**Electric spraying quadcopter, 10 litres**

**Who needs it**
- Small farms and spraying contractors with terraces, wet fields and tree rows that a tractor can't enter.
- They now carry knapsack sprayers, which is slow and puts the operator in the mist.

**What it must do**
- Carry 10 litres of liquid and fly for 9 minutes from a full tank.
- Spray at least 1.8 L/min over a swath of 3 m or more, from 1.5 m above the crop, at up to 5 m/s.
- Let the operator change the battery and take out the tank in the field, without tools.
- Drain and rinse without tipping the craft.

**Limits**
- At most 20 kg with battery and empty tank.
- Fit a trailer bed of 2.0 x 2.0 m, with 0.6 m under its lid.
- At least 100 mm between body and ground.
- Survive a fully loaded touchdown at 0.7 m/s.

**Environment**
- Sun, dust, rain and its own spray; air up to 35 °C.
- IP54 for the electrics.

**Must work with**
- The 12-cell, 44.4 V lithium chargers that customers own.
- Standard 110° flat-fan tips.

**Volume and price**
- 300 a year.
- Selling price about 6,000 euros with one battery. Tooling has to pay for itself at this volume.

# The design

**What has to be lifted**

The budget is 16 kg ready to fly, but a first sum of the pieces comes nearer 17.7 kg. I size for the heavier figure: 27.7 kg with the liquid, or 27.7 x 9.81 / 4 = 68 N a rotor in hover. For gusts and climbing each rotor should reach 120 N, which is 1.8 times that. These 120 N at the motor are the load case for arms and mounts. The legs have their own, the loaded touchdown.

**Rotors that fit the trailer**

I put the motors 1,020 mm apart lengthwise and 960 mm across, with 712 mm propellers. They sweep 1,732 x 1,672 mm, so the craft rides with its arms fixed. Folding arms would pack smaller, but the trailer doesn't need it, and four joints would add cost and play.

A propeller of 840 mm would need about 15% less ideal power, but would leave 120 mm between discs instead of 248. Longer arms would restore the gap, and bend and twist more.

At 68 N the ideal power is 568 W a rotor. I allow 2.4 N m at 2,900 rpm, or 729 W. That efficiency is hopeful and goes on a thrust stand first. With 160 W lost in each motor, hover draws 4 x 889 / 44.4 = 80 A. Nine minutes then take 12 Ah; if the propellers reach only 65% of ideal, about 14 Ah. The battery is therefore 16 Ah, 12 cells in series by 4.

**A tank between the rear arms**

On top of the frame, a tank 328 mm high would end at 744 mm, above the trailer's lid. So it hangs through the lower plate and the craft stays about 505 mm high.

Arms that met in the middle would run straight through it. Instead the front pair lies at 48° to the centre line and the rear pair at 34°. The tubes stop short of the centre line, and the rear ones pass outside the tank.

The battery stands upright ahead of the tank. The balance moves from about 20 mm aft when full to 30 mm forward when empty, which the rotors trim with up to 6% of their thrust.

**Frame and arms**

Two laser-cut plates of 7075-T6, 3 mm thick, lie 52 mm apart with the arm clamps between them. Each tube is held in two clamps 56 mm apart. A rear arm sees 120 N x 615 mm = 74 N m at the outer clamp's face. The tube, 35 x 1.2 mm, has a section modulus of 1,041 mm³, so the stress is 71 MPa. The root's cross bolt passes the inner clamp, where the bending has run out.

Carbon tubes of the same section would save about 350 g and be stiffer. The mass limit doesn't need that and the price aim decides for aluminium. The cost of that choice is a softer arm, to which I return below.

**Motors**

Direct drive avoids a gearbox. The motor is rated 2.8 N m against 2.4 in hover, and peaks at 4.3 N m and 45 A. If the propellers reach only 65% of ideal, hover takes 2.9 N m and the craft needs a stronger motor. At 100 rpm per volt, 3,900 rpm needs 39 V of back voltage, so peak thrust fades as the battery drains; what is left for gusts late in a flight has still to be worked out.

Thrust passes through the shaft's lower screw and washer into the lower 6901 bearing, which bears on a shoulder of the base. Its 120 N are small against a static rating of more than 1 kN.

A sealed motor would overheat, so a fan under the bell draws air along the arm and over the controller, then blows it down between the coils. I estimate 3.3 W/K, or 160 / 3.3 = 48 K of rise.

Blades in forward flight shake the motor at twice its speed. The mount's 4.5 mm plate therefore has two cheeks, 3 mm thick and 25 mm deep at the clamp block, milled from the same block.

**Landing gear**

Flat legs are cut from 5 mm 7075-T6 and bent 9° at knee and ankle. The inside radius is 50 mm, because hard sheet cracks in tight bends: outer strain is 5 / 105 = 4.8%. I estimate 340 MPa with 1,000 N on one gripping foot. 6061-T6 would yield at about 275 MPa; 7075 yields at 503. Box-section skids join the legs through welded nylon elbows.

**Liquid and spray**

The tank is rotationally moulded HDPE, which suits a hollow shape at 300 a year. Its floor falls forward to a second neck, whose cap carries the outlet. Unscrewed, it drains the tank and frees the suction strainer. A full tank would pour crop spray over the hand that does this, so a drain hose comes with each craft: 1 m of the suction hose's kind, with a second coupling insert. It first empties the tank into a low can, which takes longer. The outlet's coupling lies 143 mm above the ground, and 11 litres stand 107 mm deep in a can of 320 x 320 mm, so they run out with the craft level.

One nozzle hangs under each motor. Four tips at 0.5 L/min give 2 L/min at 2 bar, against a pump rated 3.5 L/min. The nozzles stand 960 mm apart, and a 110° fan from 1.5 m spreads 4.3 m, so geometry gives about 5 m before the downwash changes it.

**Field changes without tools**

A turn button lies over both the battery and a step of the tank. At the tail a sprung hook holds the tank, which cams it aside on the way in. A quarter turn frees the battery. The tank also needs a thumb on the hook and its self-sealing coupling pulled off. The battery drops onto a 200 A blade plug, so nobody handles live leads; the peak is 4 x 45 = 180 A.

The customers' chargers have no plug for these blades, so a charging lead comes with each craft, made up for the charger that the customer names. Chargers may want a balance connection too, and the blades carry only the two poles. The battery therefore has a second socket on its top, with 13 poles for its 12 cells, under a rubber cap, and the charging lead gets a branch for it where the charger wants one.

**Covers and moulded pieces**

Canopy and tail fairing are vacuum formed in ASA. Injection moulds of that size would not pay at 300 a year. Moulds go mainly to smaller pieces used several times: pod covers (1,200 a year), elbow halves (2,400) and propellers. The battery box and electronics tub are moulded too, for their ribs, bosses and closed shape. Liquid threadlocker cracks ASA, so the screws of canopy, fairing and pod covers carry a dry nylon patch.

**Wiring and sealing**

Power board and flight controller sit in a closed tub whose lid is the upper plate. A foam gasket seals the rim and three foam seals close round the leads. Inside each arm, supply and signal leads lie on one side of the cross bolts and the 8 mm hose on the other. The compass sits under the tail, away from the power leads.

**Assembly and service**

Rails, lower clamp halves, landing gear and battery box go on the lower plate first, then the tub with its wired board. Each arm is built on the bench with its motor, laid in its saddles and bolted. The upper plate has 8.5 mm holes round the clamp bolts' heads, so it lifts off without loosening an arm. Pump, tank and covers follow, then the battery, and the propellers last. A key pin refuses a propeller of the wrong hand.

**Check against the brief**

- Payload, 10 L: the tank's volume is met, at about 11 L by estimate; the lift is to be tested on the thrust stand.
- Nine minutes: to be tested; 12 to 14 Ah of 16 by calculation.
- 1.8 L/min: not shown yet. The tips pass 2 L/min at 2 bar, but the pump's 3.5 L/min and 4 bar needn't come together. Its pressure at 2 L/min, less the losses on the way to the tips, has to be worked out.
- Swath of 3 m and speed of 5 m/s: to be tested.
- 20 kg: met, at 16 kg budgeted and 17.7 kg summed.
- Trailer: met, 1,732 x 1,672 x 505 mm in 2,000 x 2,000 x 600.
- Ground clearance: met, about 135 mm under the tank's outlet against 100.
- Touchdown at 0.7 m/s: to be tested. I expect the legs to yield at about 1.0 m/s, so a harder landing bends them.
- IP54 and 35 °C: to be tested; the estimate puts the motor at 83 °C.
- Sun and its own spray: to be tested. ASA and stabilised HDPE suit the sun, but the nylon propellers and tank latch need a stabilised grade too. Covers and hoses still need a soak in the usual crop sprays.
- Battery and tank without tools: met.
- Draining without tipping: met, with the drain hose; the residue is to be measured. Rinsing the tank goes the same way, with water through the filler; pump, hoses and nozzles are rinsed by spraying water. Both are to be tested.
- Tips: met, with 110-015 flat fans. Chargers: met in voltage; the charging lead and the balance socket are still to be tried on the usual chargers.
- Price: not costed. Aluminium tubes, fixed arms, laser-cut plates and formed covers serve it. Whether the moulds pay for themselves at 300 a year needs quotes.

The weak spot is the pod twisting on its arm. I estimate 108 to 126 Hz, while the blades pass at 97 Hz in loaded hover and 130 Hz at peak. A burst of throttle runs through it, so this stays open. Just to reach 130 Hz takes (130 / 108)² = 1.45 times the stiffness in twist, so the arm tubes must grow in diameter before release. The first craft then gets a tap test. With four rotors, a stopped motor also brings the craft down. From take-off to landing the flight controller therefore holds it inside a fence round a cleared field, with the operator outside, and it won't arm until a fence is loaded. The fence's distance from people still has to be worked out from height, speed and wind, and may cost some strips at the edge. The model below doesn't have this distance, and I won't release the craft for use before it is set.

design.py (build123d, millimetres) builds the pieces and their assembly, and ends with product, the parts list, where each made piece names the folder of its shop programs. Its other words: bodies: what moves as one, the first standing still; joins: how the copies of a body hold; joints: a tree, each at 0 in the pose drawn; holds_by: the pair that keeps a setting, or hand, or load; stops: copies that meet at the end of a range; springs: their two ends; cables: drawn only; order: each copy with the way it comes from, and how far; show: about six seconds of the product at work; carries: the load of its use; yearly: how many are made in a year; spec: the ratings, loads, sizes and flows of such a product; drives: what moves each axis; tools: tool points with their payload; balances: it walks, flies, swims or balances. Part 1 of 4:

FILE: design.py
"""Ten-litre crop-spraying quadcopter. The nose points to -x, the left side to -y."""

import functools
import math

from build123d import *


# ---- Layout. Arms are numbered front left, front right, rear right, rear left.
ROTOR_X, ROTOR_Y, ARM_Z = 510, 480, 387
FRONT_ANGLE, REAR_ANGLE = 48, 34  # of the arms to the centre line
PROP_ANGLES = (-41, 22, -36, 50)
SIDES = (-1, 1)
CLEAR = {3: 3.4, 4: 4.5, 5: 5.5}  # clearance holes
WASHER_M4 = (4.3, 9, 0.8)  # ISO 7089

# ---- Arms. Stations are measured from the motor's axis.
TUBE_D, TUBE_WALL = 35, 1.2
TUBE_START, FRONT_END, REAR_END, CROSS_HOLE = 45, 536, 686, 4.2
CLAMP_W, CLAMP_H, CLAMP_T, CLAMP_GAP = 52, 26, 10, 0.5
CLAMP_BOLT, CLAMP_INSET, CLAMP_PITCH = 22, 10, 56
CLAMP_SCREW, CLAMP_THREAD, HEAD_ROOM = 12.5, 8.5, 8.5  # each half is screwed to its plate; the upper plate clears the bolts' heads
COLLAR_D, COLLAR_BEAD, COLLAR_L = 44.6, 46.4, 20
FRONT_COLLAR, REAR_COLLAR = 423, 557

# ---- Centre frame
PLATE_T = 3
DECK_Z, ROOF_Z = ARM_Z - CLAMP_H, ARM_Z + CLAMP_H  # the faces of the two plates that bear on the clamps
BELLY_Z, TOP_Z = DECK_Z - PLATE_T, ROOF_Z + PLATE_T
LOWER_PLAN = [(-304, 50), (-282, 100), (-246, 118), (-196, 165), (200, 165), (265, 77)]
UPPER_PLAN = [(-293, 59), (-270, 84), (-236, 112), (-181, 159), (-150, 149), (-48, 149), (-10, 164), (22, 112), (-29, 57)]
TAPPED = 13  # depth of the blind threads
SPACER_D, SPACERS = 8, [(-272, 68), (-228, 90), (-105, 140)]
RAIL_Y, RAIL_H, RAIL_WEB, RAIL_FLANGE, RAIL_LIP, RAIL_LIP_H = 128, 36, 4, 4, 4.5, 15
RAIL_FROM, RAIL_TO, RAIL_MITRES = -205, 226, (30, 35)
RAIL_BOLT_Y, RAIL_BOLTS = 155, (-60, 90, 185)
LEAD_HOLE, GROMMET_HOLE, GROMMET_BORE, SMALL_GROMMET_HOLE, CABLE_HOLE_Y = (-245, -80), 20, 15, 12, 74

# ---- Canopy and tail fairing
SHELL_WALL, SHELL_DRAFT = 1.7, 3
SKIRT_Y, SKIRT_Z, NOSE_Z, CANOPY_REAR = 172, 337, 350, 18
SKIRT_SCREW_Z, CANOPY_SCREWS, FAIRING_SCREWS = 350, (-155, -50), (125, 180)
ARM_SLOT, SKIRT_CORNER, REAR_CORNER = 45, 16, (13, 125, 182)  # the last cuts the rear corners back: how far, from and to which width
NOTCH = [(-136, 55), (-27, 55), (-4, 84), (CANOPY_REAR + 6, 150)]  # the trim round battery and tank
# Ribs from the rear edge round to the nose. Each runs over the same lines: notch floor, foot and top of the notch
# wall, inner and outer crest of the ridge, its foot, shoulder, foot of the wall; then the edge of the ledge, in plan.
CANOPY_RIBS = [
    [(40, 48, 422), (40, 59, 422), (40, 61, 449), (40, 75, 464), (40, 104, 461), (40, 118, 447), (40, 178, 432), (40, 180, 370), (40, 11)],
    [(-10, 48, 422), (-10, 59, 422), (-10, 61, 448), (-10, 75, 464), (-10, 102, 462), (-10, 116, 447), (-10, 170, 432), (-10, 172, 369), (-10, 3)],
    [(-40, 48, 422), (-40, 59, 422), (-40, 61, 447), (-40, 74, 463), (-40, 99, 462), (-40, 113, 447), (-40, 161, 432), (-40, 164, 368), (-40, 0)],
    [(-75, 48, 422), (-75, 59, 422), (-75, 61, 447), (-75, 73, 461), (-75, 95, 461), (-75, 109, 447), (-75, 156, 433), (-75, 159, 367), (-75, 0)],
    [(-100, 48, 422), (-106, 59, 422), (-108, 61, 447), (-116, 71, 457), (-120, 87, 459), (-120, 102, 447), (-122, 156, 432), (-122, 159, 367), (-122, 0)],
    [(-112, 47, 422), (-124, 58, 422), (-126, 60, 446), (-142, 66, 455), (-170, 73, 456), (-170, 88, 445), (-172, 165, 426), (-172, 168, 371), (-172, 0)],
    [(-112, 36, 422), (-124, 42, 422), (-126, 44, 446), (-146, 48, 454), (-205, 62, 450), (-208, 77, 442), (-202, 167, 422), (-203, 169, 371), (-204, 0)],
    [(-112, 27, 422), (-124, 31, 422), (-126, 32, 446), (-146, 35, 454), (-235, 50, 443), (-242, 63, 438), (-248, 121, 422), (-250, 123, 373), (-253, -45)],
    [(-112, 18, 422), (-124, 20, 422), (-126, 21, 446), (-146, 23, 454), (-252, 35, 439), (-263, 47, 434), (-286, 107, 416), (-291, 111, 372), (-301, -52)],
    [(-112, 9, 422), (-124, 10, 422), (-126, 10, 446), (-146, 11, 454), (-259, 17, 438), (-272, 23, 433), (-304, 54, 416), (-309, 56, 371), (-322, -111)],
    [(-112, 0, 422), (-124, 0, 422), (-126, 0, 446), (-146, 0, 454), (-260, 0, 438), (-274, 0, 433), (-309, 0, 416), (-314, 0, 371), (-327, None)]]
CANOPY_BLENDS = [(0.3, 0.1), (0.15, 0.22), (0.32, 0.3), (0.2, 0.3), (0.28, 0.1), (0.17, 0.15), (0.08, 0.4), (0.4, 0.1)]  # how far each crease is eased, as parts of its flanks
LEDGE_Z = 361
FAIRING_FRONT, FAIRING_Z, FAIRING_KNEE, FAIRING_TOP = 95, 344, 367, 387
CANOPY_SWELL, FAIRING_SWELL = 0.1, 0.2  # the formed walls come out so much thicker under their screws
FAIRING_CORNER, FAIRING_TAIL = 207, (275, 80)
FAIRING_OPENING = [(FAIRING_FRONT - 10, 151), (194, 151), (237, 53), (247, 53), (247, 17.5), (268, 17.5)]

# ---- Tank, 10 litres
TANK_WALL, TANK_R, TANK_DRAFT = 2.5, 18, 1.5
TANK_PLAY, TANK_WELL, TANK_SEAT, TANK_SEAT_T = 0.6, 4, 12, 2  # the rubber seat: its inside, the plate's edge and its outside, from the sump
TANK_Z = DECK_Z + TANK_SEAT_T
TANK_PLAN = [(-12, 66), (70, 148), (232, 148)]
SCOOP, SCOOP_R = (330, 160), 140  # hollows the rear corners
TANK_TOP, TANK_SHOULDER, TANK_CROWN = 472, 443, 14  # heights; slope of the roof
SUMP_PLAN = [(8, 58), (62, 112), (178, 112), (208, 60)]
SUMP_DRAFT, SUMP_FALL = 6, 7
SUMP_FLOOR = [(-20, 171), (122, 185), (134, 191), (240, 200)]  # falls forward, with a step
SPINE_W, SPINE_DRAFT, SPINE_BLEND, TANK_BLEND = 100, 28, 12, 2
SPINE = [(2, 449), (19, 498), (68, 507), (190, 449)]  # the ridge on the roof, from the side
STEP_PLAN, STEP_TOP, LUG_R = [(-27, 44), (20, 44)], 420, 5
LOBE_PLAN, LOBE_TOP, LOBE_FOOT = [(190, 48), (255, 48)], 435, (232, 386)  # its underside rises from the foot at 45 degrees, and cams the latch aside
NECK_X, NECK_D, NECK_BORE, NECK_TOP, NECK_PITCH, NECK_HOLE = 171, 46, 38, 494, 3, 44
CAP_D, CAP_H, CAP_CROWN, GASKET_T, STRAINER_RIM = 56, 24, 4, 1.5, 0.5
CAP_DISH, CAP_DISH_DEPTH, CAP_RELIEF, CAP_RELIEF_D, CAP_VENT, GASKET_BORE, STRAINER_D = 42, 1.5, 6, 46.6, 6, 36, 41
DRAIN_X, DRAIN_Y, OUTLET_OFFSET, OUTLET_NECK = 72, 25, 11, 9  # a second neck, where the floor is lowest
COUPLING_REACH, COUPLING_NOSE, COUPLING_GRIP = 34, (10, 14), 8
LATCH_X, LATCH_Z, LATCH_W, LATCH_OPENS, LATCH_PIN, LATCH_BORE = 242, 376, 26, 22, 4, 4.2  # its pivot lies under the hook, so that lift can't open it
CHANNEL, CHANNEL_ENDS = (32, 20, 2.5), (-8, 22)  # the latch's bracket
LATCH_SEAT = LATCH_PIN - 0.01  # reamed under size, so that the bracket grips the m6 pin
SPRING_X, SPRING_D, SPRING_WIRE, SPRING_L, SPRING_FREE, SPRING_COILS = 15, 11, 1.4, 20, 23.5, 5  # 27 N shut, 72 N open: 17 N at the thumb
SPRING_SLOT, SPRING_ROOM, SPRING_SINK = 14, 1.5, 2  # in the latch's foot
LATCH_FLOOR, HOOK_Z = DECK_Z + CHANNEL[2] - LATCH_Z, LOBE_TOP + 0.5 - LATCH_Z
LATCH_SIDE = [(23, 16), (24, 52), (10, 75), (-9, HOOK_Z + 3), (-9, HOOK_Z), (13, HOOK_Z), (13, 29), (-8, 8), (-8, LATCH_FLOOR), (-5, LATCH_FLOOR), (-4, -8.5)]  # from the pivot
BUTTON_X, BUTTON, BUTTON_Z, BUTTON_BORE, POST_D = -34, (40, 12, 5), STEP_TOP + 0.3, 5.2, 12  # holds down the battery and the tank's front
SHOULDER, SHOULDER_SINK = (5, 8), 1.2  # leaves its wave spring 1.8
CRADLE_PLAN = [(-5, 76), (39, 120), (184, 120), (222, 62)]
CRADLE_KNEE, CRADLE_SLOPE, CRADLE_FLOOR = (272, 299), 35, (23, 243)
CRADLE_OPENING, CRADLE_STEP = [(16, 54), (66, 104), (175, 104), (202, 57)], (138, 178, 110)  # the lower edge steps up toward the rear
CRADLE_FLANGE, CRADLE_BOLTS = (-12, 228, 124), [(-4, 99), (219, 110)]

# ---- Battery and its box
WELL_X, WELL, WELL_R, BOX_WALL, BOX_DRAFT = -85, (90, 110), 13, 2, 1
BOX_X, BOX_L, BOX_W, BOX_Z, BOX_FLANGE, BOX_BOLTS = -86, 115, 114, 191, 3, [(-125, 68), (-46, 68)]
BOX_FLOOR = BOX_Z + BOX_WALL
BOX_RIB_Y, BOX_RIB_T, BOX_RIB_H, BOX_DRAIN_Y = 30, 1.8, (22, 40), 38  # lead the battery onto its plug
# 48 cells 21700 of 4 Ah and 45 A, 12 in series by 4: three tiers of 16 take 77 x 96 x 212, with the protection board upright beside them
BATTERY, BATTERY_R, BATTERY_TOP = (87, 106), 12, STEP_TOP
BALANCE_X, BALANCE_SOCKET = -36, (10, 42, 10)  # on the battery's top, ahead of the handle; 13 poles under a rubber cap
PLUG_X, PLUG_NOSE, PLUG_BASE, PLUG_TAIL, PLUG_SCREW, PLUG_PITCH = -98, (18, 34, 12), (40, 4), (-135, 22), 13.5, 14  # on the box's floor; the battery drops onto it
CONTACT, CONTACT_BAR = (12, 2, 20), (6, 3)  # a blade, and the bar that joins it to its lead
MAIN_LEAD_D, MAIN_LEAD_X, LEAD_NOTCH, NOTCH_SETBACK = 8, -137.5, 48, 5  # the plate's edge stands behind the box's nylon wall, which keeps the leads off it
GUARD_Y, GUARD_END, GUARD_T, GUARD_R, GUARD_H, GUARD_TAB, GUARD_TAB_H, GUARD_TABS = 61, -50, 2, 10, 2 * CLAMP_H - 0.3, 8, 2.8, (-108, -64)  # keeps leads and hoses out of the battery's way

# ---- Landing gear
SKID_Y, SKID_FROM, SKID_TO = 168, -229, 309
SKID_W, SKID_H, SKID_WALL, SKID_R, SKID_BOLT = 20, 38, 1.2, 3, 16
PAD, PAD_R, PAD_X = (36, 14, 5), 3, (-165, 280)
ELBOW_OUT, ELBOW_IN, ELBOW_LEAN, ELBOW_TOP, ELBOW_SLANT, ELBOW_SPIGOT, ELBOW_WALL, SPIGOT_PLAY = 52, 22, 22, 81, 5, 34, 4.2, 0.5
ELBOW_PINS = [(2, ELBOW_WALL / 2), (2, SKID_H - ELBOW_WALL / 2), (ELBOW_OUT - ELBOW_WALL / 2, ELBOW_OUT)]
LEG_T, LEG_R, LEG_SPLAY, LEG_KNEE, LEG_BOLT_Z = 5, 50, 9, 315, 337  # hard sheet is bent across its grain, to ten thicknesses
FRONT_LEG = dict(way=-1, end=SKID_FROM, knee=(-201, -157), tab=[(-201, 350), (-150, 350), (-150, 329)], bolts=(-190, -162))
REAR_LEG = dict(way=1, end=SKID_TO, knee=(209, 235), tab=[(205, 321), (145, 321), (145, 350), (218, 350)], bolts=(160, 200))
LEG_Y = RAIL_Y + RAIL_WEB
SPLAY = math.radians(LEG_SPLAY)
SHANK_L = (SKID_Y - LEG_T / 2 - LEG_Y - (2 * LEG_R + LEG_T) * (1 - math.cos(SPLAY))) / math.sin(SPLAY)
ANKLE_Z = LEG_KNEE - (2 * LEG_R + LEG_T) * math.sin(SPLAY) - SHANK_L * math.cos(SPLAY)

# ---- Motor pod. x runs outward along the arm, z up from the tube's axis.
POD_R, POD_TAIL, POD_BOTTOM, POD_WALL, POD_DRAFT = 54, (-71, 29), -20, 2, 4
POD_FLOOR = 4  # takes a knock on the nozzle
COVER_END = -58
MOUNT_UNDER, MOUNT_TOP, BLOCK_TOP, BLOCK_L, BLOCK_CHAMFER = 25.5, 30, 35, 26, 1.5
BLOCK_X = -TUBE_START - BLOCK_L / 2
PINCH_PITCH, CAP_EAR, CAP_R = 14, 12.5, 21.5
CHEEK_T, CHEEK_R, CHEEK_END = 3, 10, 2  # two cheeks inside the cover brace the motor's plate on the block
INNER_TOWER, OUTER_TOWER, TOWER_D = (-19, 33.5), (27, 27), 10.5  # the cover's screws
PILOT_D, MOTOR_BOLTS, MOTOR_SINK, LEAD_X, LEAD_PITCH, LEAD_D, WIRE_D = 28, 40, 9.2, -31.5, 7.5, 6, 4.5
VENT_R, VENT_W, VENT_ARC = 19.3, 8, 30  # four windows between the motor's screws, in mount and base
ESC_X, ESC, ESC_EAR, ESC_FINS, ESC_FIN_H = 14, (50, 40, 12), 25, 9, 6
PHASE_PLUG, PHASE_OUT, PHASE_Z = (16, 21, 8), 6, 14.5

# ---- Motor: outer rotor, stator 72 x 20, 100 rpm per volt
# Cooling: a fan under the closed crown draws about 1.8 L/s from under the canopy along the arm, over the controller's fins and up inside
# the stator, and drives it down between the coils and out under the rim. With the skin that sheds 3.3 W/K: 48 K for the 160 W of hover.
MOTOR_D, BELL_FROM, BELL_TOP, BELL_R, BELL_DISC, BELL_CROWN, BELL_STEP = 86, 35.5, 80, 11, 5, 56, 2
BELL_WALL, BELL_INNER_R = 3, 7.5
BASE_RIM, BASE_FLANGE, BASE_TOP, BASE_TUBE, BASE_DUCT, BASE_BORE, PILOT_H = 33, 38, 66, 30, 47, 20, 3
STATOR_D, STATOR_BORE, STATOR_Z, STATOR_H, STATOR_TEETH, COIL_END = 72, 52, 41, 20, 24, 3.5
MAGNET_D, MAGNET_BORE, MAGNET_H, MAGNETS = 82, 73, 22, 28
FAN_D, FAN_Z, FAN_T, FAN_VANES = 72, BASE_TOP + 0.5, 1.3, 12
SHAFT_D, BEARING_D, BEARING_W, WAVE_H, WASHER_T = 12, 24, 6, 1, 2  # bearings 6901
SHAFT_Z, SHAFT_SHORT = 32, 0.3  # the shaft ends inside the lower bearing, so that its screw clamps both inner rings and the spacer
SEAT_FIT, SEAT_PLAY = 0.018, 0.02  # the lower bearing's seat is N7, the upper one's a slide fit; both get retaining compound
SLEEVE_D, SLEEVE_BORE, SLEEVE_COLLAR, SLEEVE_L = 15, 12.2, (19, 2, 3), BASE_TOP - SHAFT_Z - 2 * BEARING_W  # the spacer; its collar centres it for the shaft
SHAFT_COLLAR, SHAFT_COLLAR_H, SHAFT_PILOT, PRESS, BEARING_FIT = 15.5, 3, 10, 0.03, 0.006
SEAT_D, SEAT_TOP, SEAT_SPIGOT, PROP_BOLTS = 36, 89, 17, 24
KEY_D, KEY_L, KEY_R, KEY_SKEW = 3, 12, 14, 16  # a pin in the seat, left or right of the middle, lets only the propeller of its hand go on
HUB_D, HUB_H, HUB_R, HUB_FLOOR, HUB_POCKET = 48, 11, 2, 4.5, 40
HUB_PLATE_BORE, HUB_PLATE_T = 16.5, 2
PROP_CAP_D, PROP_CAP_T, PROP_CAP_TOP, PROP_CAP_BOSS, PROP_CAP_SINK, HUB_BORE = 38, 3, 13, 16, 11.4, 10.2
# Blade stations: radius, leading edge, trailing edge, height, twist, thickness
BLADE = [(6, 23, -23, 5.5, 0, 10), (28, 20, -20, 5.5, 1, 10), (48, 17, -18, 5.5, 12, 9), (69, 25, -30, 5.5, 21, 6), (90, 31, -43, 5.5, 22, 4.5),
         (120, 31, -44, 5.5, 20, 4.5), (156, 29, -39, 6, 16.5, 4.3), (205, 25, -33, 6.5, 13, 4), (254, 22, -26, 7, 11, 3.5), (302, 18, -19, 8, 9.5, 3),
         (336, 15, -14, 8.5, 8.5, 2.5), (352, 13, -12, 9, 8, 2.2), (356, 6, -6, 9, 8, 1.8)]
BLADE_EDGE, BLADE_CAMBER = 1, 0.05
FLUTES, FLUTE_W, FLUTE_FROM, FLUTE_TO, ROOT_SKIN = (0.14, 0.31, 0.48, 0.65), 2.2, 20, 80, 4.3  # under the root, at these parts of the chord; they run out at both ends

# ---- Spray
STEM_D, STEM_END, STEM_FLANGE, STEM_FLANGE_T, STEM_BOLTS, STEM_BORE = 18, -64, 34, 5, 26, 6
STEM_NECK, STEM_RELIEF, PORT_CORE, PORT_THREAD, PORT_DEPTH = 11, 2.5, 8.8, 9, 13
G18, G18_PITCH, G14, G14_PITCH, STEM_THREAD = 9.73, 0.907, 13.16, 1.337, 10  # pipe threads G1/8 and G1/4
STEM_SEAL, STEM_SEAL_ROOM = (6, 12, 2.5), 2  # squeezed by a fifth
NOZZLE_VALVE, NOZZLE_CAP, NOZZLE_END = -36, -57, -90  # from the stem's end
HOSE_D, HOSE_BORE, SUCTION_D, SUCTION_BORE, HOSE_SIDE, SUCTION_Y = 8, 5, 12, 8, 9, 122
ELBOW_AXIS, ELBOW_REACH, ELBOW_DEPTH, ELBOW_FLATS = 14, 23.5, 18.5, 14  # push-in elbow G1/8 for 8 mm tube
STEM_TOP = POD_BOTTOM + POD_FLOOR + 2  # lifts the elbow's hexagon over the screw heads, for the spanner
HOSE_Z = STEM_TOP + ELBOW_AXIS
SIDE_TEE, MAIN_TEE_X, PLUMBING_Z, TEE_BODY, BARB, SUCTION_BARB = (-102, 76), -175, 333, 7, 11, 14
METER, METER_L, METER_EAR, METER_EAR_T = (-232, -52), 28, 18, 8
PUMP, PUMP_HEAD, PUMP_FEET, PUMP_PORT, PUMP_IN, PUMP_OUT = (-35, -94), (50, 44, 28), 15, 14, 16, -10
BRACKET_T, BRACKET_R, SHELF_Z, BUFFER_H, BRACKET_BOLTS = 3, 3, 279, 10, (-58, -22)
BRACKET_SIDE = [(-36, SHELF_Z + BRACKET_R), (-56, 299), (-72, 327), (-72, 353), (-8, 353), (-8, SHELF_Z + BRACKET_R)]
SHELF_PLAN = [(-36, -LEG_Y + BRACKET_R), (-36, -123), (-58, -116), (-58, -70), (-8, -70), (-8, -LEG_Y + BRACKET_R)]
PUMP_Z = SHELF_Z + BUFFER_H

# ---- Electronics
TUB_X, TUB, TUB_WALL, TUB_R, TUB_DRAFT, TUB_FOOT, BOSS_D, BOSS_H = -225, (128, 114), 2, 6, 1, 2, 8, 7  # a closed case, with the upper plate as its lid
TUB_GASKET_W, TUB_GASKET_T, TUB_RIM = 8, 3, ROOF_Z - 2  # the foam is squeezed by a third
SEAL_T, SEAL_ROOM, SEAL_LAP, BREATHER, BREATHER_HOLE = 3, 1.25, 2.5, (-268, 0), 6.5
WINDOW_POST = PLUG_PITCH - MAIN_LEAD_D - 2 * SEAL_ROOM  # stands between the battery leads, and holds the rim up against the gasket
BOARD_X, BOARD, BOARD_T, BOARD_R, BOARD_HOLE = -227, (116, 104), 2, 6, 3.2
BOARD_HOLES = [(x, s * 45) for x in (-51, 35) for s in SIDES]
BOARD_TOP = DECK_Z + BOSS_H + BOARD_T
SOCKET_X, SOCKET_Y, XT60_PITCH, XT60_PIN, SOCKET_H, PLUG_H = 47, (-40, 40, 20, -20), 7.2, 4.5, 10, 10  # on the board, one for each arm
PUMP_SOCKET, XT30_PITCH, XT30_PIN, SUPPLY_X, SUPPLY_HOLE, POWER_HEADER = (-35, -32), 5, 1.8, 39, 6, (-37, 34)
CONTROLLER_X, CONTROLLER, DAMPER, DAMPER_T, PORT_PITCH = -226, (56, 40, 16), (52, 36), 3, 9
PORTS = [CONTROLLER_X + (k - 2.5) * PORT_PITCH for k in range(6)]
PORT, PORT_Z, SIGNAL_D = (7, 5, 5), BOARD_TOP + DAMPER_T + CONTROLLER[2] / 2, 2.5
USED_PORTS = {-1: range(6), 1: (0, 2, 3, 4, 5)}  # the first on the right takes the board's 5 V
PLUG_TOP = BOARD_TOP + SOCKET_H + PLUG_H
ARM_LEAD_Z, MAIN_LEAD_Z, PUMP_LEAD_Z = PLUG_TOP + 14, BOARD_TOP + 25, (PLUG_TOP + 8.5, PLUG_TOP + 13)  # where they leave the tub
GNSS, RADIO, LAMP = (-100, 108), (-100, -108), (-280, 0)
COMPASS, CLIP, CLIP_X, CLIP_Z = (246, 50), (12, 8, 5.5), (-100, 20, 130), 326  # under the tail, 200 mm and more from every power lead

UP, DOWN = (Align.CENTER, Align.CENTER, Align.MIN), (Align.CENTER, Align.CENTER, Align.MAX)


# ---------------------------------------------------------------- Shared geometry
def tan(degrees):
    return math.tan(math.radians(degrees))


def both(half):
    """A symmetric outline or pattern from its right half."""
    return [(x, -y) for x, y in half] + half[::-1]


def ring(diameter, count, start=0):
    turns = [math.radians(start + k * 360 / count) for k in range(count)]
    return [(diameter / 2 * math.cos(t), diameter / 2 * math.sin(t)) for t in turns]


def facing(point, way=(0, 0, 1)):
    return Plane(point, z_dir=way).location


def plan(points, radius=0, inset=0):
    with BuildSketch(mode=Mode.PRIVATE) as sketch:
        Polygon(*points, align=None)
        if inset:
            offset(amount=-inset, kind=Kind.INTERSECTION)
        if radius:
            fillet(sketch.vertices(), radius)
    face = sketch.face()
    return face if face.normal_at().Z > 0 else -face


def grown(half, by):
    return [tuple(edge @ 0)[:2] for edge in plan(both(half), inset=-by).outer_wire().order_edges()]


def sideways(point, side):
    """A frame whose z looks out of that side of the craft, with y up."""
    return Plane(point, x_dir=(-side, 0, 0), z_dir=(0, side, 0)).location


def turned(profile):
    """The half section of a round piece, from (radius, z) corners."""
    return Plane.XZ * plan(profile)


def blended(points, reaches, steps):
    """Points along a polyline whose corners are eased."""
    out = [points[0]]
    for a, b, c, (back, on) in zip(points, points[1:], points[2:], reaches):
        out += [b + (a - b) * back * (1 - t) ** 2 + (c - b) * on * t * t for t in steps]
    return out + [points[-1]]


def creases(solid):
    """The edges at which two faces meet at an angle."""
    def sharp(edge):
        normals = [face.normal_at(edge @ 0.5) for face in solid.faces() if any(edge.is_same(e) for e in face.edges())]
        return len(normals) == 2 and normals[0].get_angle(normals[1]) > 2

    return solid.edges().filter_by(sharp)


def faceted(outline, z, height, draft, cuts, radius, inset=0, scoops=()):
    """A drafted block, trimmed by planes (point, outward direction), with all edges rounded; inset gives its inside."""
    way = math.copysign(1, height)
    foot = plan(outline, inset=inset / math.cos(math.radians(draft)) + inset * tan(draft))
    with BuildPart(mode=Mode.PRIVATE) as block:
        extrude(Pos(0, 0, z + way * inset) * foot, abs(height) - 2 * inset, dir=(0, 0, way), taper=draft)
        for point, out in cuts:
            split(bisect_by=Plane(point, z_dir=out).offset(-inset), keep=Keep.BOTTOM)
        for scoop in scoops:
            add(scoop, mode=Mode.SUBTRACT)
        fillet(creases(block.part), radius - inset)
    return block.part


def skirt_y(z, inset=0):
    """The drafted side that canopy, fairing and rails share."""
    return SKIRT_Y - (z - SKIRT_Z) * tan(SHELL_DRAFT) - inset / math.cos(math.radians(SHELL_DRAFT))


def skirt_screw(x, side):
    return facing((x, side * skirt_y(SKIRT_SCREW_Z), SKIRT_SCREW_Z), (0, side, tan(SHELL_DRAFT)))


ARMS = [Location((x * ROTOR_X, y * ROTOR_Y, ARM_Z), (0, 0, y * (REAR_ANGLE if x > 0 else 180 - FRONT_ANGLE))) for x, y in ((-1, -1), (-1, 1), (1, 1), (1, -1))]
ARM_SIDE, ARM_END = (-1, 1, 1, -1), (FRONT_END, FRONT_END, REAR_END, REAR_END)
ROTORS = [Location(arm.position, (0, 0, angle)) for arm, angle in zip(ARMS, PROP_ANGLES)]


def on_arm(k, x, y=0, z=0):
    return (ARMS[k] * Pos(x, y, z)).position


def clamp_stations(k):
    return ARM_END[k] - CLAMP_INSET - CLAMP_PITCH, ARM_END[k] - CLAMP_INSET


# Two bolts in each clamp, and a cross bolt through the inner clamp and the tube
CLAMP_BOLTS = [tuple(on_arm(k, -s, y))[:2] for k in range(4) for s, ys in zip(clamp_stations(k), ((-1, 1), (-1, 0, 1))) for y in (CLAMP_BOLT * n for n in ys)]
CLAMP_SCREWS = [tuple(on_arm(k, -s, side * CLAMP_SCREW))[:2] for k in range(4) for s in clamp_stations(k) for side in SIDES]
BOARD_POSTS = [(BOARD_X + x, y) for x, y in BOARD_HOLES]
METER_SCREWS = [(METER[0] + s * METER_EAR, METER[1]) for s in SIDES]
LATCH_SCREWS, PLUG_SCREWS = [(LATCH_X, 0), (LATCH_X + SPRING_X, 0)], both([(PLUG_X, PLUG_SCREW)])
COMPASS_HOLE, AERIAL_HOLES = (PORTS[2], CABLE_HOLE_Y), both([(PORTS[3], CABLE_HOLE_Y)])
RAIL_SCREWS = both([(x, RAIL_BOLT_Y) for x in RAIL_BOLTS])
BUFFERS = [(PUMP[0] + x * PUMP_FEET, PUMP[1] + y * PUMP_FEET) for x in SIDES for y in SIDES]
FLOOR_FALL = (SUMP_FLOOR[1][1] - SUMP_FLOOR[0][1]) / (SUMP_FLOOR[1][0] - SUMP_FLOOR[0][0])
FILLER = Pos(NECK_X, 0, TANK_TOP)
DRAIN = Plane((DRAIN_X, DRAIN_Y, SUMP_FLOOR[0][1] + (DRAIN_X - SUMP_FLOOR[0][0]) * FLOOR_FALL), x_dir=(0, 1, 0), z_dir=(FLOOR_FALL, 0, -1)).location
NECK_H = NECK_TOP - TANK_TOP
CAP_SEAT = Pos(0, 0, NECK_H + 0.8 * GASKET_T)  # the gasket is squeezed by a fifth
OUTLET = DRAIN * CAP_SEAT * Pos(0, 0, CAP_CROWN - CAP_DISH_DEPTH)


def round_sump(by):
    return plan(both(SUMP_PLAN), TANK_R + by, -by)


# ---------------------------------------------------------------- Centre frame
def make_lower_plate():
    with BuildPart() as plate:
        with BuildSketch():
            add(plan(both(LOWER_PLAN), 12))
            add(round_sump(TANK_WELL), mode=Mode.SUBTRACT)
            with Locations((WELL_X, 0)):
                RectangleRounded(*WELL, WELL_R, mode=Mode.SUBTRACT)
            with Locations((BOX_X - BOX_L / 2 - NOTCH_SETBACK, 0)):
                RectangleRounded(LEAD_NOTCH, LEAD_NOTCH, 7, align=(Align.MIN, Align.CENTER), mode=Mode.SUBTRACT)
            with Locations(both([(x, GUARD_Y + GUARD_T / 2) for x in GUARD_TABS])):
                RectangleRounded(GUARD_TAB + 1.6, GUARD_T + 0.4, 0.8, mode=Mode.SUBTRACT)
            for d, points in ((CLEAR[4], CLAMP_BOLTS + CLAMP_SCREWS + RAIL_SCREWS + LATCH_SCREWS + both(SPACERS + CRADLE_BOLTS + BOX_BOLTS)), (CLEAR[3], BOARD_POSTS + METER_SCREWS),
                              (CLEAR[5], [(BUTTON_X, 0)]), (SMALL_GROMMET_HOLE, both([SIDE_TEE]) + [COMPASS_HOLE]), (GROMMET_HOLE, [LEAD_HOLE])):
                with Locations(points):
                    Circle(d / 2, mode=Mode.SUBTRACT)
        extrude(amount=PLATE_T)
    return plate.part


def make_upper_plate():
    bridge = WELL_X - WELL[0] / 2
    with BuildPart() as plate:
        with BuildSketch() as outline:
            add(plan(both(UPPER_PLAN + [(bridge, UPPER_PLAN[-1][1])])))
            fillet(outline.vertices().filter_by(lambda v: abs(v.X - bridge) > 1), 6)
            fillet(outline.vertices().filter_by(lambda v: abs(v.X - bridge) < 1), 18)  # eases the bridge ahead of the battery
            for d, points in ((CLEAR[4], CLAMP_SCREWS + both(SPACERS)), (HEAD_ROOM, CLAMP_BOLTS), (SMALL_GROMMET_HOLE, AERIAL_HOLES), (BREATHER_HOLE, [BREATHER])):
                with Locations(points):
                    Circle(d / 2, mode=Mode.SUBTRACT)
        extrude(amount=PLATE_T)
    return plate.part


def rail_section(side):
    """Web for the legs, flange for the plate, lip for the covers; y from the web's inner face, z from the plate."""
    top, foot = (skirt_y(BELLY_Z + z, SHELL_WALL + 0.08) - RAIL_Y for z in (-4, -RAIL_LIP_H))
    corners = [(0, 0), (top - 2, 0), (top, -4), (foot, -RAIL_LIP_H), (foot - RAIL_LIP, -RAIL_LIP_H), (foot - RAIL_LIP, -RAIL_FLANGE), (RAIL_WEB, -RAIL_FLANGE), (RAIL_WEB, -RAIL_H), (0, -RAIL_H)]
    return [(side * y, z) for y, z in corners]


def rail_holes(side):
    """Each hole's mouth, diameter and depth."""
    home = Pos(0, -side * RAIL_Y, -BELLY_Z)
    through = [(x, y) for x, y in CLAMP_BOLTS + CLAMP_SCREWS + RAIL_SCREWS + both(SPACERS) if y * side > RAIL_Y]
    web = [(x, CLEAR[5]) for x in FRONT_LEG["bolts"] + REAR_LEG["bolts"]] + [(x, CLEAR[4]) for x in BRACKET_BOLTS if side < 0]
    return ([(home * Pos(x, y, BELLY_Z), CLEAR[4], RAIL_FLANGE + 1) for x, y in through]
            + [(home * facing((x, side * RAIL_Y, LEG_BOLT_Z), (0, -side, 0)), d, RAIL_WEB + 1) for x, d in web]
            + [(home * skirt_screw(x, side) * Pos(0, 0, -SHELL_WALL), 3, RAIL_LIP + 1) for x in CANOPY_SCREWS + FAIRING_SCREWS])


def side_rail(side):
    with BuildPart() as rail:
        extrude(Plane.YZ.offset(RAIL_FROM) * plan(rail_section(side)), RAIL_TO - RAIL_FROM)
        for x, way, mitre in zip((RAIL_FROM, RAIL_TO), SIDES, RAIL_MITRES):
            split(bisect_by=Plane((x, 0, 0), z_dir=(way, side * tan(mitre), 0)), keep=Keep.BOTTOM)
        for mouth, d, depth in rail_holes(side):
            with Locations(mouth):
                Cylinder(d / 2, 2 * depth, mode=Mode.SUBTRACT)
    return rail.part


def make_left_rail():
    return side_rail(-1)


def make_right_rail():
    return side_rail(1)


def clamp_outline():
    with BuildSketch(mode=Mode.PRIVATE) as outline:
        with Locations((0, CLAMP_GAP)):
            Rectangle(CLAMP_W, CLAMP_H - CLAMP_GAP, align=(Align.CENTER, Align.MIN))
        Circle(TUBE_D / 2, mode=Mode.SUBTRACT)
        chamfer(outline.vertices(), 0.8)
    return outline.face()


def make_arm_clamp():
    """Half a clamp, the tube along z. The halves stand apart, so that the bolts squeeze the tube."""
    with BuildPart() as clamp:
        extrude(clamp_outline(), CLAMP_T / 2, both=True)
        with Locations(Plane.XZ):
            with GridLocations(CLAMP_BOLT, 0, 3, 1):
                Hole(CLEAR[4] / 2)
        with Locations([facing((side * CLAMP_SCREW, CLAMP_H, 0), (0, 1, 0)) for side in SIDES]):
            Cylinder(2, CLAMP_THREAD, align=DOWN, mode=Mode.SUBTRACT)  # M4
    return clamp.part


def make_plate_spacer():
    with BuildPart() as spacer:
        Cylinder(SPACER_D / 2, 2 * CLAMP_H, align=UP)
        chamfer(spacer.edges().filter_by(GeomType.CIRCLE), 0.4)
        with Locations(facing((0, 0, 2 * CLAMP_H)), facing((0, 0, 0), (0, 0, -1))):
            Cylinder(2, TAPPED, align=DOWN, mode=Mode.SUBTRACT)  # M4
    return spacer.part


def battery_box_body(inset=0):
    with BuildPart(mode=Mode.PRIVATE) as body:
        with BuildSketch():
            RectangleRounded(BOX_L + 2 * (BOX_WALL - inset), BOX_W + 2 * (BOX_WALL - inset), 10 - inset)
        extrude(amount=BELLY_Z - BOX_Z - inset, dir=(0, 0, -1), taper=BOX_DRAFT)
        fillet(body.faces().sort_by(Axis.Z)[0].edges(), 6 - inset)
    return body.part


def box_rib(way, side):
    """From the front (-1) or rear wall to half a millimetre off the battery, with a ramp on top."""
    floor, edge = BOX_FLOOR - BELLY_Z, WELL_X - BOX_X + way * (BATTERY[0] / 2 + 0.5)
    low, high = BOX_RIB_H
    with BuildPart(mode=Mode.PRIVATE) as rib:
        with BuildSketch(Plane.XY.offset(floor)):
            with Locations((edge + way * 10, side * BOX_RIB_Y)):
                Rectangle(20, BOX_RIB_T)
        extrude(amount=high, taper=BOX_DRAFT / 2)
        split(bisect_by=Plane((edge, 0, floor + low), z_dir=(-way * (high - low), 0, 10)), keep=Keep.BOTTOM)
        add(battery_box_body(BOX_WALL / 2), mode=Mode.INTERSECT)
    return rib.part


def make_battery_box(hollow=True):
    bolts = [(x - BOX_X, y) for x, y in both(BOX_BOLTS)]
    with BuildPart() as box:
        add(battery_box_body())
        with BuildSketch() as flange:
            RectangleRounded(BOX_L + 12, BOX_W + 12, 14)
            with Locations(bolts):
                Circle(8)
        extrude(amount=-BOX_FLANGE)
        if hollow:
            add(battery_box_body(BOX_WALL), mode=Mode.SUBTRACT)
            with Locations(bolts):
                Hole(CLEAR[4] / 2, BOX_FLANGE)
            add([box_rib(way, side) for way in SIDES for side in SIDES])
            with GridLocations(50, 2 * BOX_DRAIN_Y, 2, 2):
                Hole(3)  # drains
            with Locations([(x - BOX_X, y) for x, y in PLUG_SCREWS]):
                Hole(CLEAR[3] / 2)
    return box.part


def make_battery_guard():
    """A fence round three sides of the battery; its tabs stand in the lower plate, and the upper plate keeps them there."""
    front = WELL_X - WELL[0] / 2
    with BuildPart() as guard:
        with BuildSketch():
            for grow, mode in ((GUARD_T, Mode.ADD), (0, Mode.SUBTRACT)):
                with Locations((front - grow, 0)):
                    RectangleRounded(2 * WELL[0], 2 * (GUARD_Y + grow), GUARD_R + grow, align=(Align.MIN, Align.CENTER), mode=mode)
        extrude(amount=GUARD_H)
        split(bisect_by=Plane.YZ.offset(GUARD_END), keep=Keep.BOTTOM)
        with Locations(both([(x, GUARD_Y + GUARD_T / 2) for x in GUARD_TABS])):
            Box(GUARD_TAB, GUARD_T, GUARD_TAB_H, align=DOWN)
    return guard.part


# ---------------------------------------------------------------- Canopy, fairing, cradle
@functools.cache
def canopy_ribs(depth):
    """Curves across the canopy's skin, depth under its outside, from the right rear edge round the nose to the left."""
    ribs = []
    for *upper, (x, out) in CANOPY_RIBS:
        rake = (SKIRT_Z - 10 - LEDGE_Z) * tan(SHELL_DRAFT) * (out is None or out < 0)
        ribs.append([Vector(p) for p in upper] + [Vector(x + dx, 0 if out is None else skirt_y(z) + out, z) for dx, z in ((0, LEDGE_Z), (rake, SKIRT_Z - 10))])
    ribs += [[Vector(p.X, -p.Y, p.Z) for p in rib] for rib in ribs[-2::-1]]
    lines = [blended(line, [(0.5, 0.5)] * len(ribs), (0.25, 0.75)) for line in zip(*ribs)]
    ribs = [blended(rib, CANOPY_BLENDS, (0, 1 / 3, 2 / 3, 1)) for rib in zip(*lines)]
    lines = list(zip(*ribs))

    def along(line, k):
        near = line[max(k - 1, 0):k + 2]
        return sum(((b - a).normalized() for a, b in zip(near, near[1:])), Vector())

    curves = []
    for i, rib in enumerate(ribs):
        poles = [p - along(rib, k).cross(along(lines[k], i)).normalized() * depth for k, p in enumerate(rib)]
        if i in (0, len(ribs) - 1):
            poles = [Vector(rib[0].X, p.Y, p.Z) for p in poles]
        curves.append(Edge.make_bspline(poles, [0] * 3 + list(range(len(poles) - 2)) + [len(poles) - 3] * 3, 3))
    return curves


def notch_outline():
    with BuildSketch(mode=Mode.PRIVATE) as outline:
        add(plan(both(NOTCH + [(CANOPY_REAR + 40, NOTCH[-1][1])])))
        corners = outline.vertices().sort_by(Axis.X)
        fillet(corners[2:], 10)
        fillet(outline.vertices().sort_by(Axis.X)[:2], 18)
    return outline.face()


def rear_corner(side):
    """The line along which a rear corner is cut back."""
    back, inner, outer = REAR_CORNER
    return (CANOPY_REAR, side * inner), (CANOPY_REAR - back, side * outer)


def arm_slot(k):
    """The middle of the arch that a front arm leaves by; z points out along the arm."""
    return ARMS[k] * Pos(-FRONT_COLLAR - COLLAR_L / 2, 0, 0) * Rot(0, 90, 0)


def nose_outline():
    """Ahead of the front arms the skirt is cut higher."""
    return plan(both([(-360, on_arm(1, -380).Y), tuple(on_arm(1, -380))[:2], tuple(on_arm(1, -480))[:2]]))


def make_canopy():
    sections = [Wire([a, Edge.make_line(a @ 1, b @ 1), b, Edge.make_line(b @ 0, a @ 0)]) for a, b in zip(canopy_ribs(0), canopy_ribs(SHELL_WALL))]
    with BuildPart() as canopy:
        add(Solid.make_loft(sections))
        with Locations((CANOPY_REAR, 0, SKIRT_Z)):
            Box(400, 400, 200, align=(Align.MAX, Align.CENTER, Align.MIN), mode=Mode.INTERSECT)
        extrude(Pos(0, 0, ROOF_Z) * notch_outline(), 100, mode=Mode.SUBTRACT)
        with BuildSketch([Plane(arm_slot(k)) for k in (0, 1)]):
            with Locations((ARM_SLOT, 0)):
                SlotCenterToCenter(2 * ARM_SLOT, ARM_SLOT)
            with Locations((ARM_Z - SKIRT_Z, 0)):
                Rectangle(2 * SKIRT_CORNER, ARM_SLOT + 2 * SKIRT_CORNER)
            with Locations([(ARM_Z - SKIRT_Z - SKIRT_CORNER, side * (ARM_SLOT / 2 + SKIRT_CORNER)) for side in SIDES]):
                Circle(SKIRT_CORNER, mode=Mode.SUBTRACT)
        extrude(amount=28, both=True, mode=Mode.SUBTRACT)
        extrude(nose_outline(), NOSE_Z, mode=Mode.SUBTRACT)
        for a, b in map(rear_corner, SIDES):
            extrude(plan([a, b, (a[0], b[1])]), TANK_TOP, dir=(0, 0, 1), mode=Mode.SUBTRACT)
        with Locations([skirt_screw(x, side) for x in CANOPY_SCREWS for side in SIDES]):
            Cylinder(CLEAR[3] / 2, 8, mode=Mode.SUBTRACT)
    return canopy.part

def fairing_body(inset=0):
    foot = FAIRING_Z - 40
    half = [(FAIRING_FRONT - 60, skirt_y(foot)), (FAIRING_CORNER, skirt_y(foot)), FAIRING_TAIL]
    corners = [Vector(x, y, FAIRING_KNEE) for x, y in both(half)]
    flanks = [(a, Vector(b.Y - a.Y, a.X - b.X).normalized()) for a, b in zip(corners, corners[1:])]
    cuts = [(a - out * (FAIRING_KNEE - foot) * tan(SHELL_DRAFT), out + (0, 0, 1)) for a, out in flanks]
    return faceted(both(half), foot, FAIRING_TOP - foot, SHELL_DRAFT, cuts, 12, inset)


def fairing_opening():
    return plan(both(FAIRING_OPENING), 4)


def make_tail_fairing():
    with BuildPart() as fairing:
        add(fairing_body())
        add(fairing_body(SHELL_WALL), mode=Mode.SUBTRACT)
        with Locations((FAIRING_FRONT, 0, FAIRING_Z)):
            Box(300, 400, 100, align=(Align.MIN, Align.CENTER, Align.MIN), mode=Mode.INTERSECT)
        extrude(Pos(0, 0, FAIRING_Z) * fairing_opening(), 100, mode=Mode.SUBTRACT)
        with Locations([skirt_screw(x, side) for x in FAIRING_SCREWS for side in SIDES]):
            Cylinder(CLEAR[3] / 2, 8, mode=Mode.SUBTRACT)
    return fairing.part


def cradle_body(inset=0):
    top = BELLY_Z + 20
    side_knee, rear_knee = CRADLE_KNEE
    knee = CRADLE_PLAN[1][1] - (BELLY_Z - side_knee) * tan(SHELL_DRAFT)
    cuts = [((0, side * knee, side_knee), (0, side, -tan(CRADLE_SLOPE))) for side in SIDES]
    cuts += [((CRADLE_FLOOR[0], 0, CRADLE_FLOOR[1]), (tan(SUMP_FALL), 0, -1)), ((CRADLE_PLAN[-1][0], 0, rear_knee), (1, 0, -tan(CRADLE_SLOPE)))]
    return faceted(grown(CRADLE_PLAN, (top - BELLY_Z) * tan(SHELL_DRAFT)), top, CRADLE_FLOOR[1] - 20 - top, SHELL_DRAFT, cuts, 8, inset)


def cradle_opening():
    start, end, half = CRADLE_STEP
    with BuildSketch(mode=Mode.PRIVATE) as opening:
        add(plan(both(CRADLE_OPENING), 14))
        add(plan(both([(start, half), (end, half), (end + 18, CRADLE_OPENING[-1][1] + 8)]), 5.5))
    return opening.face()


def cradle_holes():
    """For its own bolts, and round the nut and the screw of each rear clamp."""
    between = [tuple(on_arm(k, -clamp_stations(k)[0], -ARM_SIDE[k] * (CLAMP_BOLT + CLAMP_SCREW) / 2))[:2] for k in (2, 3)]
    return [(p, CLEAR[4]) for p in both(CRADLE_BOLTS)] + [(p, 20) for p in between]


def make_tank_cradle():
    front, rear, half = CRADLE_FLANGE
    with BuildPart() as cradle:
        add(cradle_body())
        split(bisect_by=Plane.XY.offset(BELLY_Z), keep=Keep.BOTTOM)
        extrude(Pos(0, 0, BELLY_Z) * plan(both([(front, half), (rear, half)])), -SHELL_WALL)
        fillet(cradle.edges(Select.NEW).filter_by_position(Axis.Z, 0, BELLY_Z - 1), 1)
        add(cradle_body(SHELL_WALL), mode=Mode.SUBTRACT)
        extrude(cradle_opening(), BELLY_Z, mode=Mode.SUBTRACT)
        for point, d in cradle_holes():
            with Locations((*point, BELLY_Z)):
                Cylinder(d / 2, 6, mode=Mode.SUBTRACT)
    return cradle.part


# ---------------------------------------------------------------- Tank
def across(corners, radius, grow):
    """A side profile whose inner corners are rounded, grown all round and drawn right across the tank."""
    with BuildSketch(mode=Mode.PRIVATE) as profile:
        add(plan(corners + [(corners[-1][0], 0), (corners[0][0], 0)]))
        fillet(profile.vertices().filter_by(lambda v: corners[0][0] < v.X < corners[-1][0]), radius)
        if grow:
            offset(amount=grow, kind=Kind.INTERSECTION)
    return Solid.extrude(Plane.XZ.offset(-200) * profile.face(), (0, -400, 0))


def tank_spine(inset):
    foot = SPINE[0][1] - 10
    with BuildPart(mode=Mode.PRIVATE) as spine:
        add(across(SPINE, 42, -inset))
        for side in SIDES:
            split(bisect_by=Plane((0, side * SPINE_W / 2, TANK_TOP - 14), z_dir=(0, side, tan(SPINE_DRAFT))).offset(-inset), keep=Keep.BOTTOM)
        fillet(creases(spine.part).filter_by(lambda e: e.center().Z > SPINE[0][1] + 5), 14 - inset)
        split(bisect_by=Plane.XY.offset(foot))
    return spine.part


@functools.cache
def tank_body(inset=0):
    """The moulding, or with inset the room in it."""
    roof = [((0, side * TANK_PLAN[1][1], TANK_SHOULDER), (0, side * tan(TANK_CROWN), 1)) for side in SIDES]
    sump_top, height = TANK_Z + 2 * TANK_R, TANK_TOP - TANK_Z
    sump = grown(SUMP_PLAN, (sump_top - DECK_Z) * tan(SUMP_DRAFT))
    scoops = [Solid.make_cone(SCOOP_R + inset, SCOOP_R + inset + height * tan(TANK_DRAFT), height + 1, Plane((x, y, TANK_Z - 0.5))) for x, y in both([SCOOP])]
    with BuildPart(mode=Mode.PRIVATE) as body:
        add(faceted(both(TANK_PLAN), TANK_Z, height, TANK_DRAFT, roof, TANK_R, inset, scoops))
        add(tank_spine(inset))
        fillet(body.edges(Select.NEW), SPINE_BLEND + inset)
        add(faceted(sump, sump_top, SUMP_FLOOR[0][1] - 20 - sump_top, SUMP_DRAFT, [], TANK_R, inset, [across(SUMP_FLOOR, 16, inset)]))
        fillet(body.edges(Select.NEW), TANK_BLEND + inset)
        for outline, top, cuts in ((STEP_PLAN, STEP_TOP, []), (LOBE_PLAN, LOBE_TOP, [((LOBE_FOOT[0], 0, LOBE_FOOT[1]), (1, 0, -1))])):
            add(faceted(both(outline), TANK_Z + 4, top - TANK_Z - 4, TANK_DRAFT, cuts, LUG_R, inset))
            fillet(body.edges(Select.NEW), TANK_BLEND + inset)
    return body.part


def make_tank():
    with BuildPart() as tank:
        add(tank_body())
        add(tank_body(TANK_WALL), mode=Mode.SUBTRACT)
        with Locations(FILLER, DRAIN):
            Cylinder(NECK_HOLE / 2, 4 * TANK_WALL, mode=Mode.SUBTRACT)
    return tank.part


def make_tank_seat():
    """Lines the well: the tank stands on its flange and is centred by its lip, and touches no metal."""
    with BuildPart() as seat:
        extrude(round_sump(TANK_SEAT), TANK_SEAT_T)
        extrude(round_sump(TANK_WELL - 0.1), -PLATE_T)
        extrude(round_sump(TANK_PLAY), PLATE_T, both=True, mode=Mode.SUBTRACT)
        chamfer(seat.faces().sort_by(Axis.Z)[-1].inner_wires()[0].edges(), 1.6)
    return seat.part


def tank_cap(hole):
    """Its underside bears on the gasket at z = 0."""
    r, low = CAP_D / 2, CAP_CROWN - CAP_H
    with BuildPart() as cap:
        revolve(turned([(hole / 2, 0), (CAP_RELIEF_D / 2, 0), (CAP_RELIEF_D / 2, -CAP_RELIEF), (NECK_D / 2, -CAP_RELIEF), (NECK_D / 2, low), (r - 0.5, low), (r, low + 0.5), (r, CAP_CROWN - 1.5),
                        (r - 1.5, CAP_CROWN), (CAP_DISH / 2, CAP_CROWN), (CAP_DISH / 2, CAP_CROWN - CAP_DISH_DEPTH), (hole / 2, CAP_CROWN - CAP_DISH_DEPTH)]), Axis.Z)
    return cap.part


def make_filler_cap():
    return tank_cap(CAP_VENT)


def make_drain_cap():
    """Carries the outlet; unscrewed, it empties the tank and frees the strainer"""
    return tank_cap(GROMMET_HOLE)


def make_cap_gasket():
    with BuildPart() as gasket:
        with BuildSketch():
            Circle(NECK_D / 2)
            Circle(GASKET_BORE / 2, mode=Mode.SUBTRACT)
        extrude(amount=GASKET_T)
    return gasket.part


def latch_outline():
    """In (x, z) from the pivot. The toe stands on the bracket's floor when it is shut, the heel when it is open."""
    heel = [tuple(Vector(x, LATCH_FLOOR).rotate(Axis.Z, LATCH_OPENS))[:2] for x in (12, 19.5)]
    inside = [LATCH_SIDE[k] for k in (5, 6, -1)]
    with BuildSketch(mode=Mode.PRIVATE) as outline:
        add(plan(LATCH_SIDE + heel))
        for corner in LATCH_SIDE + heel:
            fillet(outline.vertices().sort_by_distance(corner)[0], 2.6 if corner in inside else 1 if corner[0] < 0 else 3)
    return outline.face()


def make_tank_latch():
    """A sprung hook with a square seat of 15 on the tank's lobe. The tank cams it aside on its way in; a thumb on the ramp frees it."""
    roof = LATCH_FLOOR + SPRING_L
    with BuildPart() as latch:
        extrude(Plane.XZ * latch_outline(), LATCH_W / 2, both=True)
        with Locations(Plane.XZ):
            Hole(LATCH_BORE / 2)
        with BuildSketch(Plane.XY.offset(roof - SPRING_SINK)):
            with Locations((SPRING_X + SPRING_D, 0)):
                SlotCenterToCenter(2 * SPRING_D, SPRING_SLOT)
        extrude(amount=-SPRING_L, mode=Mode.SUBTRACT)
        with Locations((SPRING_X, 0, roof)):
            Cylinder((SPRING_D + SPRING_ROOM) / 2, SPRING_SINK, align=DOWN, mode=Mode.SUBTRACT)
    return latch.part


def make_latch_bracket():
    width, height, wall = CHANNEL
    with BuildPart() as bracket:
        with BuildSketch(Plane.YZ.offset(CHANNEL_ENDS[0])):
            Rectangle(width, height, align=(Align.CENTER, Align.MIN))
            with Locations((0, wall)):
                Rectangle(width - 2 * wall, height, align=(Align.CENTER, Align.MIN), mode=Mode.SUBTRACT)
        extrude(amount=CHANNEL_ENDS[1] - CHANNEL_ENDS[0])
        with Locations([(x - LATCH_X, y) for x, y in LATCH_SCREWS]):
            Hole(CLEAR[4] / 2)
        with Locations(facing((0, 0, LATCH_Z - DECK_Z), (0, 1, 0))):
            Hole(LATCH_SEAT / 2)
    return bracket.part


def make_latch_spring():
    """Stands round the head of the bracket's rear screw."""
    return sleeve(SPRING_D - 2 * SPRING_WIRE, SPRING_D, SPRING_L)


def make_button_post():
    height = BUTTON_Z - DECK_Z
    with BuildPart() as post:
        Cylinder(POST_D / 2, height, align=UP)
        chamfer(post.edges().filter_by(GeomType.CIRCLE), 0.4)
        Cylinder(2.5, TAPPED, align=UP, mode=Mode.SUBTRACT)  # M5
        with Locations((0, 0, height)):
            Cylinder(2, TAPPED, align=DOWN, mode=Mode.SUBTRACT)  # M4
            Cylinder(BUTTON_BORE / 2, SHOULDER_SINK, align=DOWN, mode=Mode.SUBTRACT)
    return post.part


def make_turn_button():
    """Lengthwise it lies over the battery and the tank's step; a quarter turn frees both."""
    with BuildPart() as button:
        with BuildSketch():
            SlotOverall(*BUTTON[:2])
            Circle(BUTTON_BORE / 2, mode=Mode.SUBTRACT)
        extrude(amount=BUTTON[2])
    return button.part


# ---------------------------------------------------------------- Landing gear
def elbow_outline(inset, start, middle, slant=ELBOW_SLANT):
    """The skid's upturned end: x from the end of the skid tube, y up from its underside."""
    lean = math.radians(ELBOW_LEAN)
    flanks = []
    for y, r, top in ((inset, ELBOW_OUT - inset, middle + slant), (SKID_H - inset, ELBOW_IN + inset, middle - slant)):
        end = (r * math.cos(lean), y + r * (1 + math.sin(lean)))
        flanks.append([(start, y), (0, y), (r, y + r), end, (end[0] - (top - end[1]) * math.tan(lean), top)])
    with BuildSketch(mode=Mode.PRIVATE) as outline:
        with BuildLine():
            for a, b, c, d, e in flanks:
                if start:
                    Line(a, b)
                ThreePointArc(b, c, d)
                Line(d, e)
            for k in (0, -1):
                Line(flanks[0][k], flanks[1][k])
        make_face()
    face = outline.face()
    return face if face.normal_at().Z > 0 else -face


def elbow_half(pins, hollow):
    """Half an elbow, parted on the leg's middle plane; its spigot goes into the skid tube."""
    spigot = (SKID_W - SPIGOT_PLAY) / 2 - SKID_WALL
    with BuildPart() as half:
        extrude(elbow_outline(0, 0, ELBOW_TOP), SKID_W / 2, taper=1)
        fillet(half.faces().sort_by(Axis.Z)[-1].edges().filter_by(lambda e: e.center().X > 1 and e.center().Y < ELBOW_TOP - 1), SKID_R)
        with BuildPart(mode=Mode.PRIVATE) as tongue:
            with BuildSketch():
                with Locations((-ELBOW_SPIGOT / 2 + 1, SKID_H / 2)):
                    Rectangle(ELBOW_SPIGOT + 2, SKID_H - 2 * SKID_WALL - SPIGOT_PLAY)
            extrude(amount=spigot, taper=1)
            chamfer(tongue.faces().sort_by(Axis.Z)[-1].edges(), 1.2)
        add(tongue.part)
        if hollow:
            extrude(elbow_outline(ELBOW_WALL, 3 - ELBOW_SPIGOT, ELBOW_TOP + 5), LEG_T / 2, mode=Mode.SUBTRACT)
            with BuildSketch(Plane.XY.offset(LEG_T / 2)):
                add(elbow_outline(ELBOW_WALL, 3 - ELBOW_SPIGOT, ELBOW_TOP - 3))
                with Locations((-SKID_BOLT, SKID_H / 2), (1, SKID_H / 2)):
                    Rectangle(3, SKID_H, mode=Mode.SUBTRACT)
                with Locations(Location((29, 31), 45)):
                    Rectangle(3, 50, mode=Mode.SUBTRACT)  # ribs that bear on the leg
                with Locations((-SKID_BOLT, SKID_H / 2)):
                    Circle(5, mode=Mode.SUBTRACT)
            extrude(amount=3, mode=Mode.SUBTRACT)
            with Locations((-SKID_BOLT, SKID_H / 2)):
                Hole(CLEAR[4] / 2)
            with Locations(ELBOW_PINS):  # they locate the halves for ultrasonic welding; the bead that melts is left out
                if pins:
                    Cylinder(1, 2, align=DOWN)
                else:
                    Cylinder(1.05, 2.5, align=UP, mode=Mode.SUBTRACT)
    return half.part


def make_left_elbow_half(hollow=True):
    return elbow_half(True, hollow)


def make_right_elbow_half(hollow=True):
    with BuildPart() as half:
        add(mirror(elbow_half(False, hollow), Plane.YZ, mode=Mode.PRIVATE))
    return half.part


def leg_flats(leg, side):
    """A leg's tab, shank and foot, each in its own plane with the bend above or below it at y = 0, and the ends of the two bends."""
    flip = -side
    knee = sorted(flip * x for x in leg["knee"])
    foot = elbow_outline(ELBOW_WALL + 0.2, 4 - ELBOW_SPIGOT, ANKLE_Z - PAD[2], 0) - Pos(-SKID_BOLT, SKID_H / 2) * Face(Wire.make_circle(CLEAR[4] / 2))
    foot = Pos(flip * leg["end"], PAD[2] - ANKLE_Z) * (foot if flip * leg["way"] > 0 else Rot(0, 180, 0) * foot)
    ankle = sorted(v.X for v in foot.vertices() if v.Y > -0.01)
    with BuildSketch(mode=Mode.PRIVATE) as tab:
        add(plan([(flip * x, z - LEG_KNEE) for x, z in [(leg["knee"][1], LEG_KNEE), (leg["knee"][0], LEG_KNEE)] + leg["tab"]]))
        fillet(tab.vertices().filter_by(lambda v: v.Y > 1), 4)
        with Locations([(flip * x, LEG_BOLT_Z - LEG_KNEE) for x in leg["bolts"]]):
            Circle(CLEAR[5] / 2, mode=Mode.SUBTRACT)
    shank = plan([(knee[0], 0), (ankle[0], -SHANK_L), (ankle[1], -SHANK_L), (knee[1], 0)])
    return tab.face(), shank, foot.face(), knee, ankle


def bent_leg(leg, side):
    tab, shank, foot, knee, ankle = leg_flats(leg, side)
    slope = Pos(0, 0, LEG_T + LEG_R) * Rot(-LEG_SPLAY, 0, 0) * Pos(0, 0, -LEG_T - LEG_R)
    low = slope * Pos(0, -SHANK_L, 0)
    upright = low * Pos(0, 0, -LEG_R) * Rot(LEG_SPLAY, 0, 0) * Pos(0, 0, LEG_R)
    with BuildPart() as part:
        for place, flat in ((Location(), tab), (slope, shank), (upright, foot)):
            extrude(place * flat, LEG_T, dir=Plane(place).z_dir)
        for place, (a, b), centre, way in ((Location(), knee, LEG_T + LEG_R, -1), (low, ankle, -LEG_R, 1)):
            revolve(place * (Plane.XZ * plan([(a, 0), (b, 0), (b, LEG_T), (a, LEG_T)])), Axis((place * Pos(0, 0, centre)).position, (way, 0, 0)), LEG_SPLAY)
    return part.part


def make_front_left_leg():
    return bent_leg(FRONT_LEG, -1)


def make_front_right_leg():
    return bent_leg(FRONT_LEG, 1)


def make_rear_left_leg():
    return bent_leg(REAR_LEG, -1)


def make_rear_right_leg():
    return bent_leg(REAR_LEG, 1)


def make_skid_tube():
    with BuildPart() as skid:
        with BuildSketch(Plane.YZ):
            RectangleRounded(SKID_W, SKID_H, SKID_R)
            offset(amount=-SKID_WALL, mode=Mode.SUBTRACT)
        extrude(amount=SKID_TO - SKID_FROM)
        with Locations([facing((x, 0, 0), (0, 1, 0)) for x in (SKID_BOLT, SKID_TO - SKID_FROM - SKID_BOLT)]):
            Hole(CLEAR[4] / 2)
    return skid.part


def make_foot_pad():
    with BuildPart() as pad:
        with BuildSketch():
            RectangleRounded(*PAD[:2], PAD_R)
        extrude(amount=PAD[2])
    return pad.part


# ---------------------------------------------------------------- Arms and pods
def arm_holes(end):
    """The cross bolts, from the tube's outer end."""
    return BLOCK_L / 2, end - CLAMP_INSET - TUBE_START


def arm_tube(end):
    with BuildPart() as tube:
        with BuildSketch(Plane.YZ):
            Circle(TUBE_D / 2)
            Circle(TUBE_D / 2 - TUBE_WALL, mode=Mode.SUBTRACT)
        extrude(amount=end - TUBE_START)
        with Locations([(x, 0) for x in arm_holes(end)]):
            Hole(CROSS_HOLE / 2)
    return tube.part


def make_front_arm():
    return arm_tube(FRONT_END)


def make_rear_arm():
    return arm_tube(REAR_END)


def make_arm_collar():
    bore = TUBE_D / 2 - 0.5  # stretched onto the tube
    with BuildPart() as collar:
        revolve(Plane.XZ * plan([(bore, 0), (COLLAR_BEAD / 2, 0), (COLLAR_BEAD / 2, 5), (COLLAR_D / 2, 7), (COLLAR_D / 2, COLLAR_L), (bore, COLLAR_L)], 1.5), Axis.Z)
    return collar.part
